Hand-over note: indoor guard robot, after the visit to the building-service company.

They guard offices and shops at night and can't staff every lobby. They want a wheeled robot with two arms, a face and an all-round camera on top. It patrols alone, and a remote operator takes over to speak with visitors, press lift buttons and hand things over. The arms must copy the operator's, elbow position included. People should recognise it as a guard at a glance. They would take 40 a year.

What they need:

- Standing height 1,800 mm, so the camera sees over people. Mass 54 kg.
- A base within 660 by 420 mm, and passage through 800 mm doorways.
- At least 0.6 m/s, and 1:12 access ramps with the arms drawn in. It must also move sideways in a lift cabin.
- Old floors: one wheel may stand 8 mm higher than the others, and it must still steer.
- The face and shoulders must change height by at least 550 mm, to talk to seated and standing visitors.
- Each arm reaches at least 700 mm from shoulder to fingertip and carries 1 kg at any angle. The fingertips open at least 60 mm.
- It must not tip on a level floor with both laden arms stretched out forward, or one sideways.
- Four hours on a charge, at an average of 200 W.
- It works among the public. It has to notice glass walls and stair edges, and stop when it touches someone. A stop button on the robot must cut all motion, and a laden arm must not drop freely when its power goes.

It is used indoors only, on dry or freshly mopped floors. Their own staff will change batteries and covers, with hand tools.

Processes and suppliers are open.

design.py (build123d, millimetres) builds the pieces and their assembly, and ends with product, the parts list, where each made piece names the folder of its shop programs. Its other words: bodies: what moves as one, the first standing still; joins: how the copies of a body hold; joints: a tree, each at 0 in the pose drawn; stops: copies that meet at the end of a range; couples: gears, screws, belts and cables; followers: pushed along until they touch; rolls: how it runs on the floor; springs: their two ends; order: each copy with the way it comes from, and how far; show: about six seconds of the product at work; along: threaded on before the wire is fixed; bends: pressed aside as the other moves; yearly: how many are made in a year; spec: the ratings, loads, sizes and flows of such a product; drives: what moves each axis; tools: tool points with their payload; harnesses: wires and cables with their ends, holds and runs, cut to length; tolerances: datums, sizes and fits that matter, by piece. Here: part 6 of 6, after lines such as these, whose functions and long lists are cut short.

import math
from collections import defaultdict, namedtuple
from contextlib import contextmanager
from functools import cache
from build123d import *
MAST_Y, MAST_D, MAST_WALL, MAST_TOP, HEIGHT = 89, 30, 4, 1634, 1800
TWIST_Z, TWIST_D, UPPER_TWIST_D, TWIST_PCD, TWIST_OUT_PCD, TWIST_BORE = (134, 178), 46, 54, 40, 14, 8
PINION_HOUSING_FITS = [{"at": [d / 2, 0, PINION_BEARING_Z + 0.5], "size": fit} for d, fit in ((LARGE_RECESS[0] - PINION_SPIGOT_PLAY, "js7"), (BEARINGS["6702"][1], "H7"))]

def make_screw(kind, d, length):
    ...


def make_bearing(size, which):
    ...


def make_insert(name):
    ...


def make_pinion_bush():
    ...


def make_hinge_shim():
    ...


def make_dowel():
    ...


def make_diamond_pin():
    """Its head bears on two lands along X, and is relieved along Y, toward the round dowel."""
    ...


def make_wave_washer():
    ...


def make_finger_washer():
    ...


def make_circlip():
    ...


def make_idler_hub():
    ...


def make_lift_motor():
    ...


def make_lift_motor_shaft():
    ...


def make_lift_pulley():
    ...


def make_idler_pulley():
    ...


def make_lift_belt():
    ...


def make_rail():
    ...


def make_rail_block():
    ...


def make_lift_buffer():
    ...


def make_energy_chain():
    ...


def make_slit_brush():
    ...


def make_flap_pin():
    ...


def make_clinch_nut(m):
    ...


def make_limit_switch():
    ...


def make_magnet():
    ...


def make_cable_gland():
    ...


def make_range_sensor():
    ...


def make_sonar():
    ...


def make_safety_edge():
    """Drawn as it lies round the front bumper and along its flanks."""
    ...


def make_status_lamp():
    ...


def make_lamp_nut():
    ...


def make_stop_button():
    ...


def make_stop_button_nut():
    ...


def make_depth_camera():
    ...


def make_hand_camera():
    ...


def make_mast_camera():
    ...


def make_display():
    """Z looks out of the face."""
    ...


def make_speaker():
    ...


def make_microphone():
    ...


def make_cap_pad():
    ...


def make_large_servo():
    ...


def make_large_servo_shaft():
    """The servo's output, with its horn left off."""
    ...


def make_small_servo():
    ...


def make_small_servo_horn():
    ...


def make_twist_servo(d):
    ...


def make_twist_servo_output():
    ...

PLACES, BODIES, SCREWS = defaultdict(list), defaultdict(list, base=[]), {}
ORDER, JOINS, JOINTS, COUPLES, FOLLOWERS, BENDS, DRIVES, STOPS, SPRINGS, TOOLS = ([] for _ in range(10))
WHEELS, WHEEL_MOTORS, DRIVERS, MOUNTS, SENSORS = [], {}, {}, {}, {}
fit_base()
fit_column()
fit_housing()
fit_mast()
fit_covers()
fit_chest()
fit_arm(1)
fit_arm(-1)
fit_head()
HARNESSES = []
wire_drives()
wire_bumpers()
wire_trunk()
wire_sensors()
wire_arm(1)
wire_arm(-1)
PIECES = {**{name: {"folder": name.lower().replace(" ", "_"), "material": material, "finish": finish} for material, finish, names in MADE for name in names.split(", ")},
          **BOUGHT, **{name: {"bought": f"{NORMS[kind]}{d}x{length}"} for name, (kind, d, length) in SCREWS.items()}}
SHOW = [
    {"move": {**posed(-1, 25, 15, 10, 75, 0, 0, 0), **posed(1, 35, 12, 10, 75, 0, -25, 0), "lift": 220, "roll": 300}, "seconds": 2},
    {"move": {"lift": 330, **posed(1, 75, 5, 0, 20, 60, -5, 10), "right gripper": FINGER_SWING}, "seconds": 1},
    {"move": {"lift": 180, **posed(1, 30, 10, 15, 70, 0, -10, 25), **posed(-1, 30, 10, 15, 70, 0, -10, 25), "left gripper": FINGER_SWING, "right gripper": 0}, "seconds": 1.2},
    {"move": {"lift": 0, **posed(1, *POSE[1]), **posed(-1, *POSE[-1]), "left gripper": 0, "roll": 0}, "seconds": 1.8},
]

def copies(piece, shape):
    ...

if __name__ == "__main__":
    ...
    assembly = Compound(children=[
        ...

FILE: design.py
        *copies("Lift motor", make_lift_motor()),  # Lift motor
        *copies("Lift motor shaft", make_lift_motor_shaft()),  # Lift motor shaft
        *copies("Lift pulley", make_lift_pulley()),  # Lift pulley
        *copies("Idler pulley", make_idler_pulley()),  # Idler pulley
        *copies("Idler hub", make_idler_hub()),  # Idler hub
        *copies("Lift belt", make_lift_belt()),  # Lift belt
        *copies("Rail", make_rail()),  # Rail
        *copies("Rail block", make_rail_block()),  # Rail block
        *copies("Lift buffer", make_lift_buffer()),  # Lift buffer
        *copies("Magnet", make_magnet()),  # Magnet
        *copies("Limit switch", make_limit_switch()),  # Limit switch
        *copies("Energy chain", make_energy_chain()),  # Energy chain
        *copies("Slit brush", make_slit_brush()),  # Slit brush
        *copies("Flap pin", make_flap_pin()),  # Flap pin
        *copies("Depth camera", make_depth_camera()),  # Depth camera
        *copies("Cable gland", make_cable_gland()),  # Cable gland
        *copies("Mast camera", make_mast_camera()),  # Mast camera
        *copies("Status lamp", make_status_lamp()),  # Status lamp
        *copies("Lamp nut", make_lamp_nut()),  # Lamp nut
        *copies("Range sensor", make_range_sensor()),  # Range sensor
        *copies("Sonar", make_sonar()),  # Sonar
        *copies("Safety edge", make_safety_edge()),  # Safety edge
        *copies("Stop button", make_stop_button()),  # Stop button
        *copies("Stop button nut", make_stop_button_nut()),  # Stop button nut
        *copies("Bearing 6805 inner", make_bearing("6805", "inner")),  # Bearing 6805 inner
        *copies("Bearing 6805 outer", make_bearing("6805", "outer")),  # Bearing 6805 outer
        *copies("Large servo", make_large_servo()),  # Large servo
        *copies("Large servo shaft", make_large_servo_shaft()),  # Large servo shaft
        *copies("Bearing 6702 inner", make_bearing("6702", "inner")),  # Bearing 6702 inner
        *copies("Bearing 6702 outer", make_bearing("6702", "outer")),  # Bearing 6702 outer
        *copies("Clinch nut M3", make_clinch_nut(3)),  # Clinch nut M3
        *copies("Hand camera", make_hand_camera()),  # Hand camera
        *copies("Insert", make_insert("Insert")),  # Insert
        *copies("Insert M4", make_insert("Insert M4")),  # Insert M4
        *copies("Pinion bush", make_pinion_bush()),  # Pinion bush
        *copies("Hinge shim", make_hinge_shim()),  # Hinge shim
        *copies("Wave washer", make_wave_washer()),  # Wave washer
        *copies("Dowel", make_dowel()),  # Dowel
        *copies("Diamond pin", make_diamond_pin()),  # Diamond pin
        *copies("Finger washer", make_finger_washer()),  # Finger washer
        *copies("Circlip", make_circlip()),  # Circlip
        *copies("Bearing 6804 inner", make_bearing("6804", "inner")),  # Bearing 6804 inner
        *copies("Bearing 6804 outer", make_bearing("6804", "outer")),  # Bearing 6804 outer
        *copies("Upper twist servo", make_twist_servo(UPPER_TWIST_D)),  # Upper twist servo
        *copies("Upper twist servo output", make_twist_servo_output()),  # Upper twist servo output
        *copies("Twist servo", make_twist_servo(TWIST_D)),  # Twist servo
        *copies("Twist servo output", make_twist_servo_output()),  # Twist servo output
        *copies("Small servo", make_small_servo()),  # Small servo
        *copies("Small servo horn", make_small_servo_horn()),  # Small servo horn
        *copies("Speaker", make_speaker()),  # Speaker
        *copies("Microphone", make_microphone()),  # Microphone
        *copies("Display", make_display()),  # Display
        *copies("Cap pad", make_cap_pad()),  # Cap pad
        *copies("Button screw M3x6", make_screw("Button", 3, 6)),  # Button screw M3x6
        *copies("Button screw M3x8", make_screw("Button", 3, 8)),  # Button screw M3x8
        *copies("Button screw M3x10", make_screw("Button", 3, 10)),  # Button screw M3x10
        *copies("Button screw M3x12", make_screw("Button", 3, 12)),  # Button screw M3x12
        *copies("Button screw M4x8", make_screw("Button", 4, 8)),  # Button screw M4x8
        *copies("Button screw M4x10", make_screw("Button", 4, 10)),  # Button screw M4x10
        *copies("Button screw M4x12", make_screw("Button", 4, 12)),  # Button screw M4x12
        *copies("Button screw M4x16", make_screw("Button", 4, 16)),  # Button screw M4x16
        *copies("Button screw M4x20", make_screw("Button", 4, 20)),  # Button screw M4x20
        *copies("Button screw M5x8", make_screw("Button", 5, 8)),  # Button screw M5x8
        *copies("Button screw M5x10", make_screw("Button", 5, 10)),  # Button screw M5x10
        *copies("Button screw M5x12", make_screw("Button", 5, 12)),  # Button screw M5x12
        *copies("Cap screw M2x6", make_screw("Cap", 2, 6)),  # Cap screw M2x6
        *copies("Cap screw M2x8", make_screw("Cap", 2, 8)),  # Cap screw M2x8
        *copies("Cap screw M2x12", make_screw("Cap", 2, 12)),  # Cap screw M2x12
        *copies("Cap screw M2.5x6", make_screw("Cap", 2.5, 6)),  # Cap screw M2.5x6
        *copies("Cap screw M2.5x8", make_screw("Cap", 2.5, 8)),  # Cap screw M2.5x8
        *copies("Cap screw M2.5x30", make_screw("Cap", 2.5, 30)),  # Cap screw M2.5x30
        *copies("Cap screw M3x6", make_screw("Cap", 3, 6)),  # Cap screw M3x6
        *copies("Cap screw M3x8", make_screw("Cap", 3, 8)),  # Cap screw M3x8
        *copies("Cap screw M3x10", make_screw("Cap", 3, 10)),  # Cap screw M3x10
        *copies("Cap screw M3x12", make_screw("Cap", 3, 12)),  # Cap screw M3x12
        *copies("Cap screw M3x20", make_screw("Cap", 3, 20)),  # Cap screw M3x20
        *copies("Cap screw M3x25", make_screw("Cap", 3, 25)),  # Cap screw M3x25
        *copies("Cap screw M3x30", make_screw("Cap", 3, 30)),  # Cap screw M3x30
        *copies("Cap screw M4x12", make_screw("Cap", 4, 12)),  # Cap screw M4x12
        *copies("Cap screw M4x16", make_screw("Cap", 4, 16)),  # Cap screw M4x16
        *copies("Cap screw M4x35", make_screw("Cap", 4, 35)),  # Cap screw M4x35
        *copies("Cap screw M5x8", make_screw("Cap", 5, 8)),  # Cap screw M5x8
        *copies("Cap screw M5x20", make_screw("Cap", 5, 20)),  # Cap screw M5x20
        *copies("Cap screw M5x25", make_screw("Cap", 5, 25)),  # Cap screw M5x25
        *copies("Cap screw M6x20", make_screw("Cap", 6, 20)),  # Cap screw M6x20
        *copies("Cap screw M6x30", make_screw("Cap", 6, 30)),  # Cap screw M6x30
        *copies("Countersunk screw M2x5", make_screw("Countersunk", 2, 5)),  # Countersunk screw M2x5
        *copies("Countersunk screw M2.5x6", make_screw("Countersunk", 2.5, 6)),  # Countersunk screw M2.5x6
        *copies("Countersunk screw M2.5x18", make_screw("Countersunk", 2.5, 18)),  # Countersunk screw M2.5x18
        *copies("Countersunk screw M3x10", make_screw("Countersunk", 3, 10)),  # Countersunk screw M3x10
        *copies("Countersunk screw M4x10", make_screw("Countersunk", 4, 10)),  # Countersunk screw M4x10
        *copies("Countersunk screw M4x12", make_screw("Countersunk", 4, 12)),  # Countersunk screw M4x12
        *copies("Countersunk screw M5x30", make_screw("Countersunk", 5, 30)),  # Countersunk screw M5x30
        *copies("Countersunk screw M8x25", make_screw("Countersunk", 8, 25)),  # Countersunk screw M8x25
        *copies("Set screw M4x6", make_screw("Set", 4, 6)),  # Set screw M4x6
        *copies("Set screw M4x8", make_screw("Set", 4, 8)),  # Set screw M4x8
        *copies("Tapping screw 2.9x9.5", make_screw("Tapping", 2.9, 9.5)),  # Tapping screw 2.9x9.5
        *copies("Tapping screw 2.9x13", make_screw("Tapping", 2.9, 13)),  # Tapping screw 2.9x13
        *copies("Tapping screw 3.5x13", make_screw("Tapping", 3.5, 13)),  # Tapping screw 3.5x13
        *copies("Tapping screw 3.5x19", make_screw("Tapping", 3.5, 19)),  # Tapping screw 3.5x19
    ])

product = {
    "name": "Dual-arm avatar guard robot",
    "yearly": 40,
    "pieces": PIECES,
    "bodies": dict(BODIES),
    "joins": JOINS,
    "joints": JOINTS,
    "stops": STOPS,
    "springs": SPRINGS,
    "couples": COUPLES,
    "followers": FOLLOWERS,
    "bends": BENDS,
    "drives": DRIVES,
    "tools": TOOLS,
    "rolls": {"along": [0, -1, 0], "wheels": WHEELS},
    "tolerances": {"Pinion housing": {"features": PINION_HOUSING_FITS}, "together": [["Gear plate", "Gear plate spacer"]]},
    "harnesses": HARNESSES,
    "order": ORDER,
    "show": SHOW,
    "spec": {"size": [None, None, HEIGHT], "grams": 54000, "volts": 25.6, "watts": 200, "run_hours": 4},
}
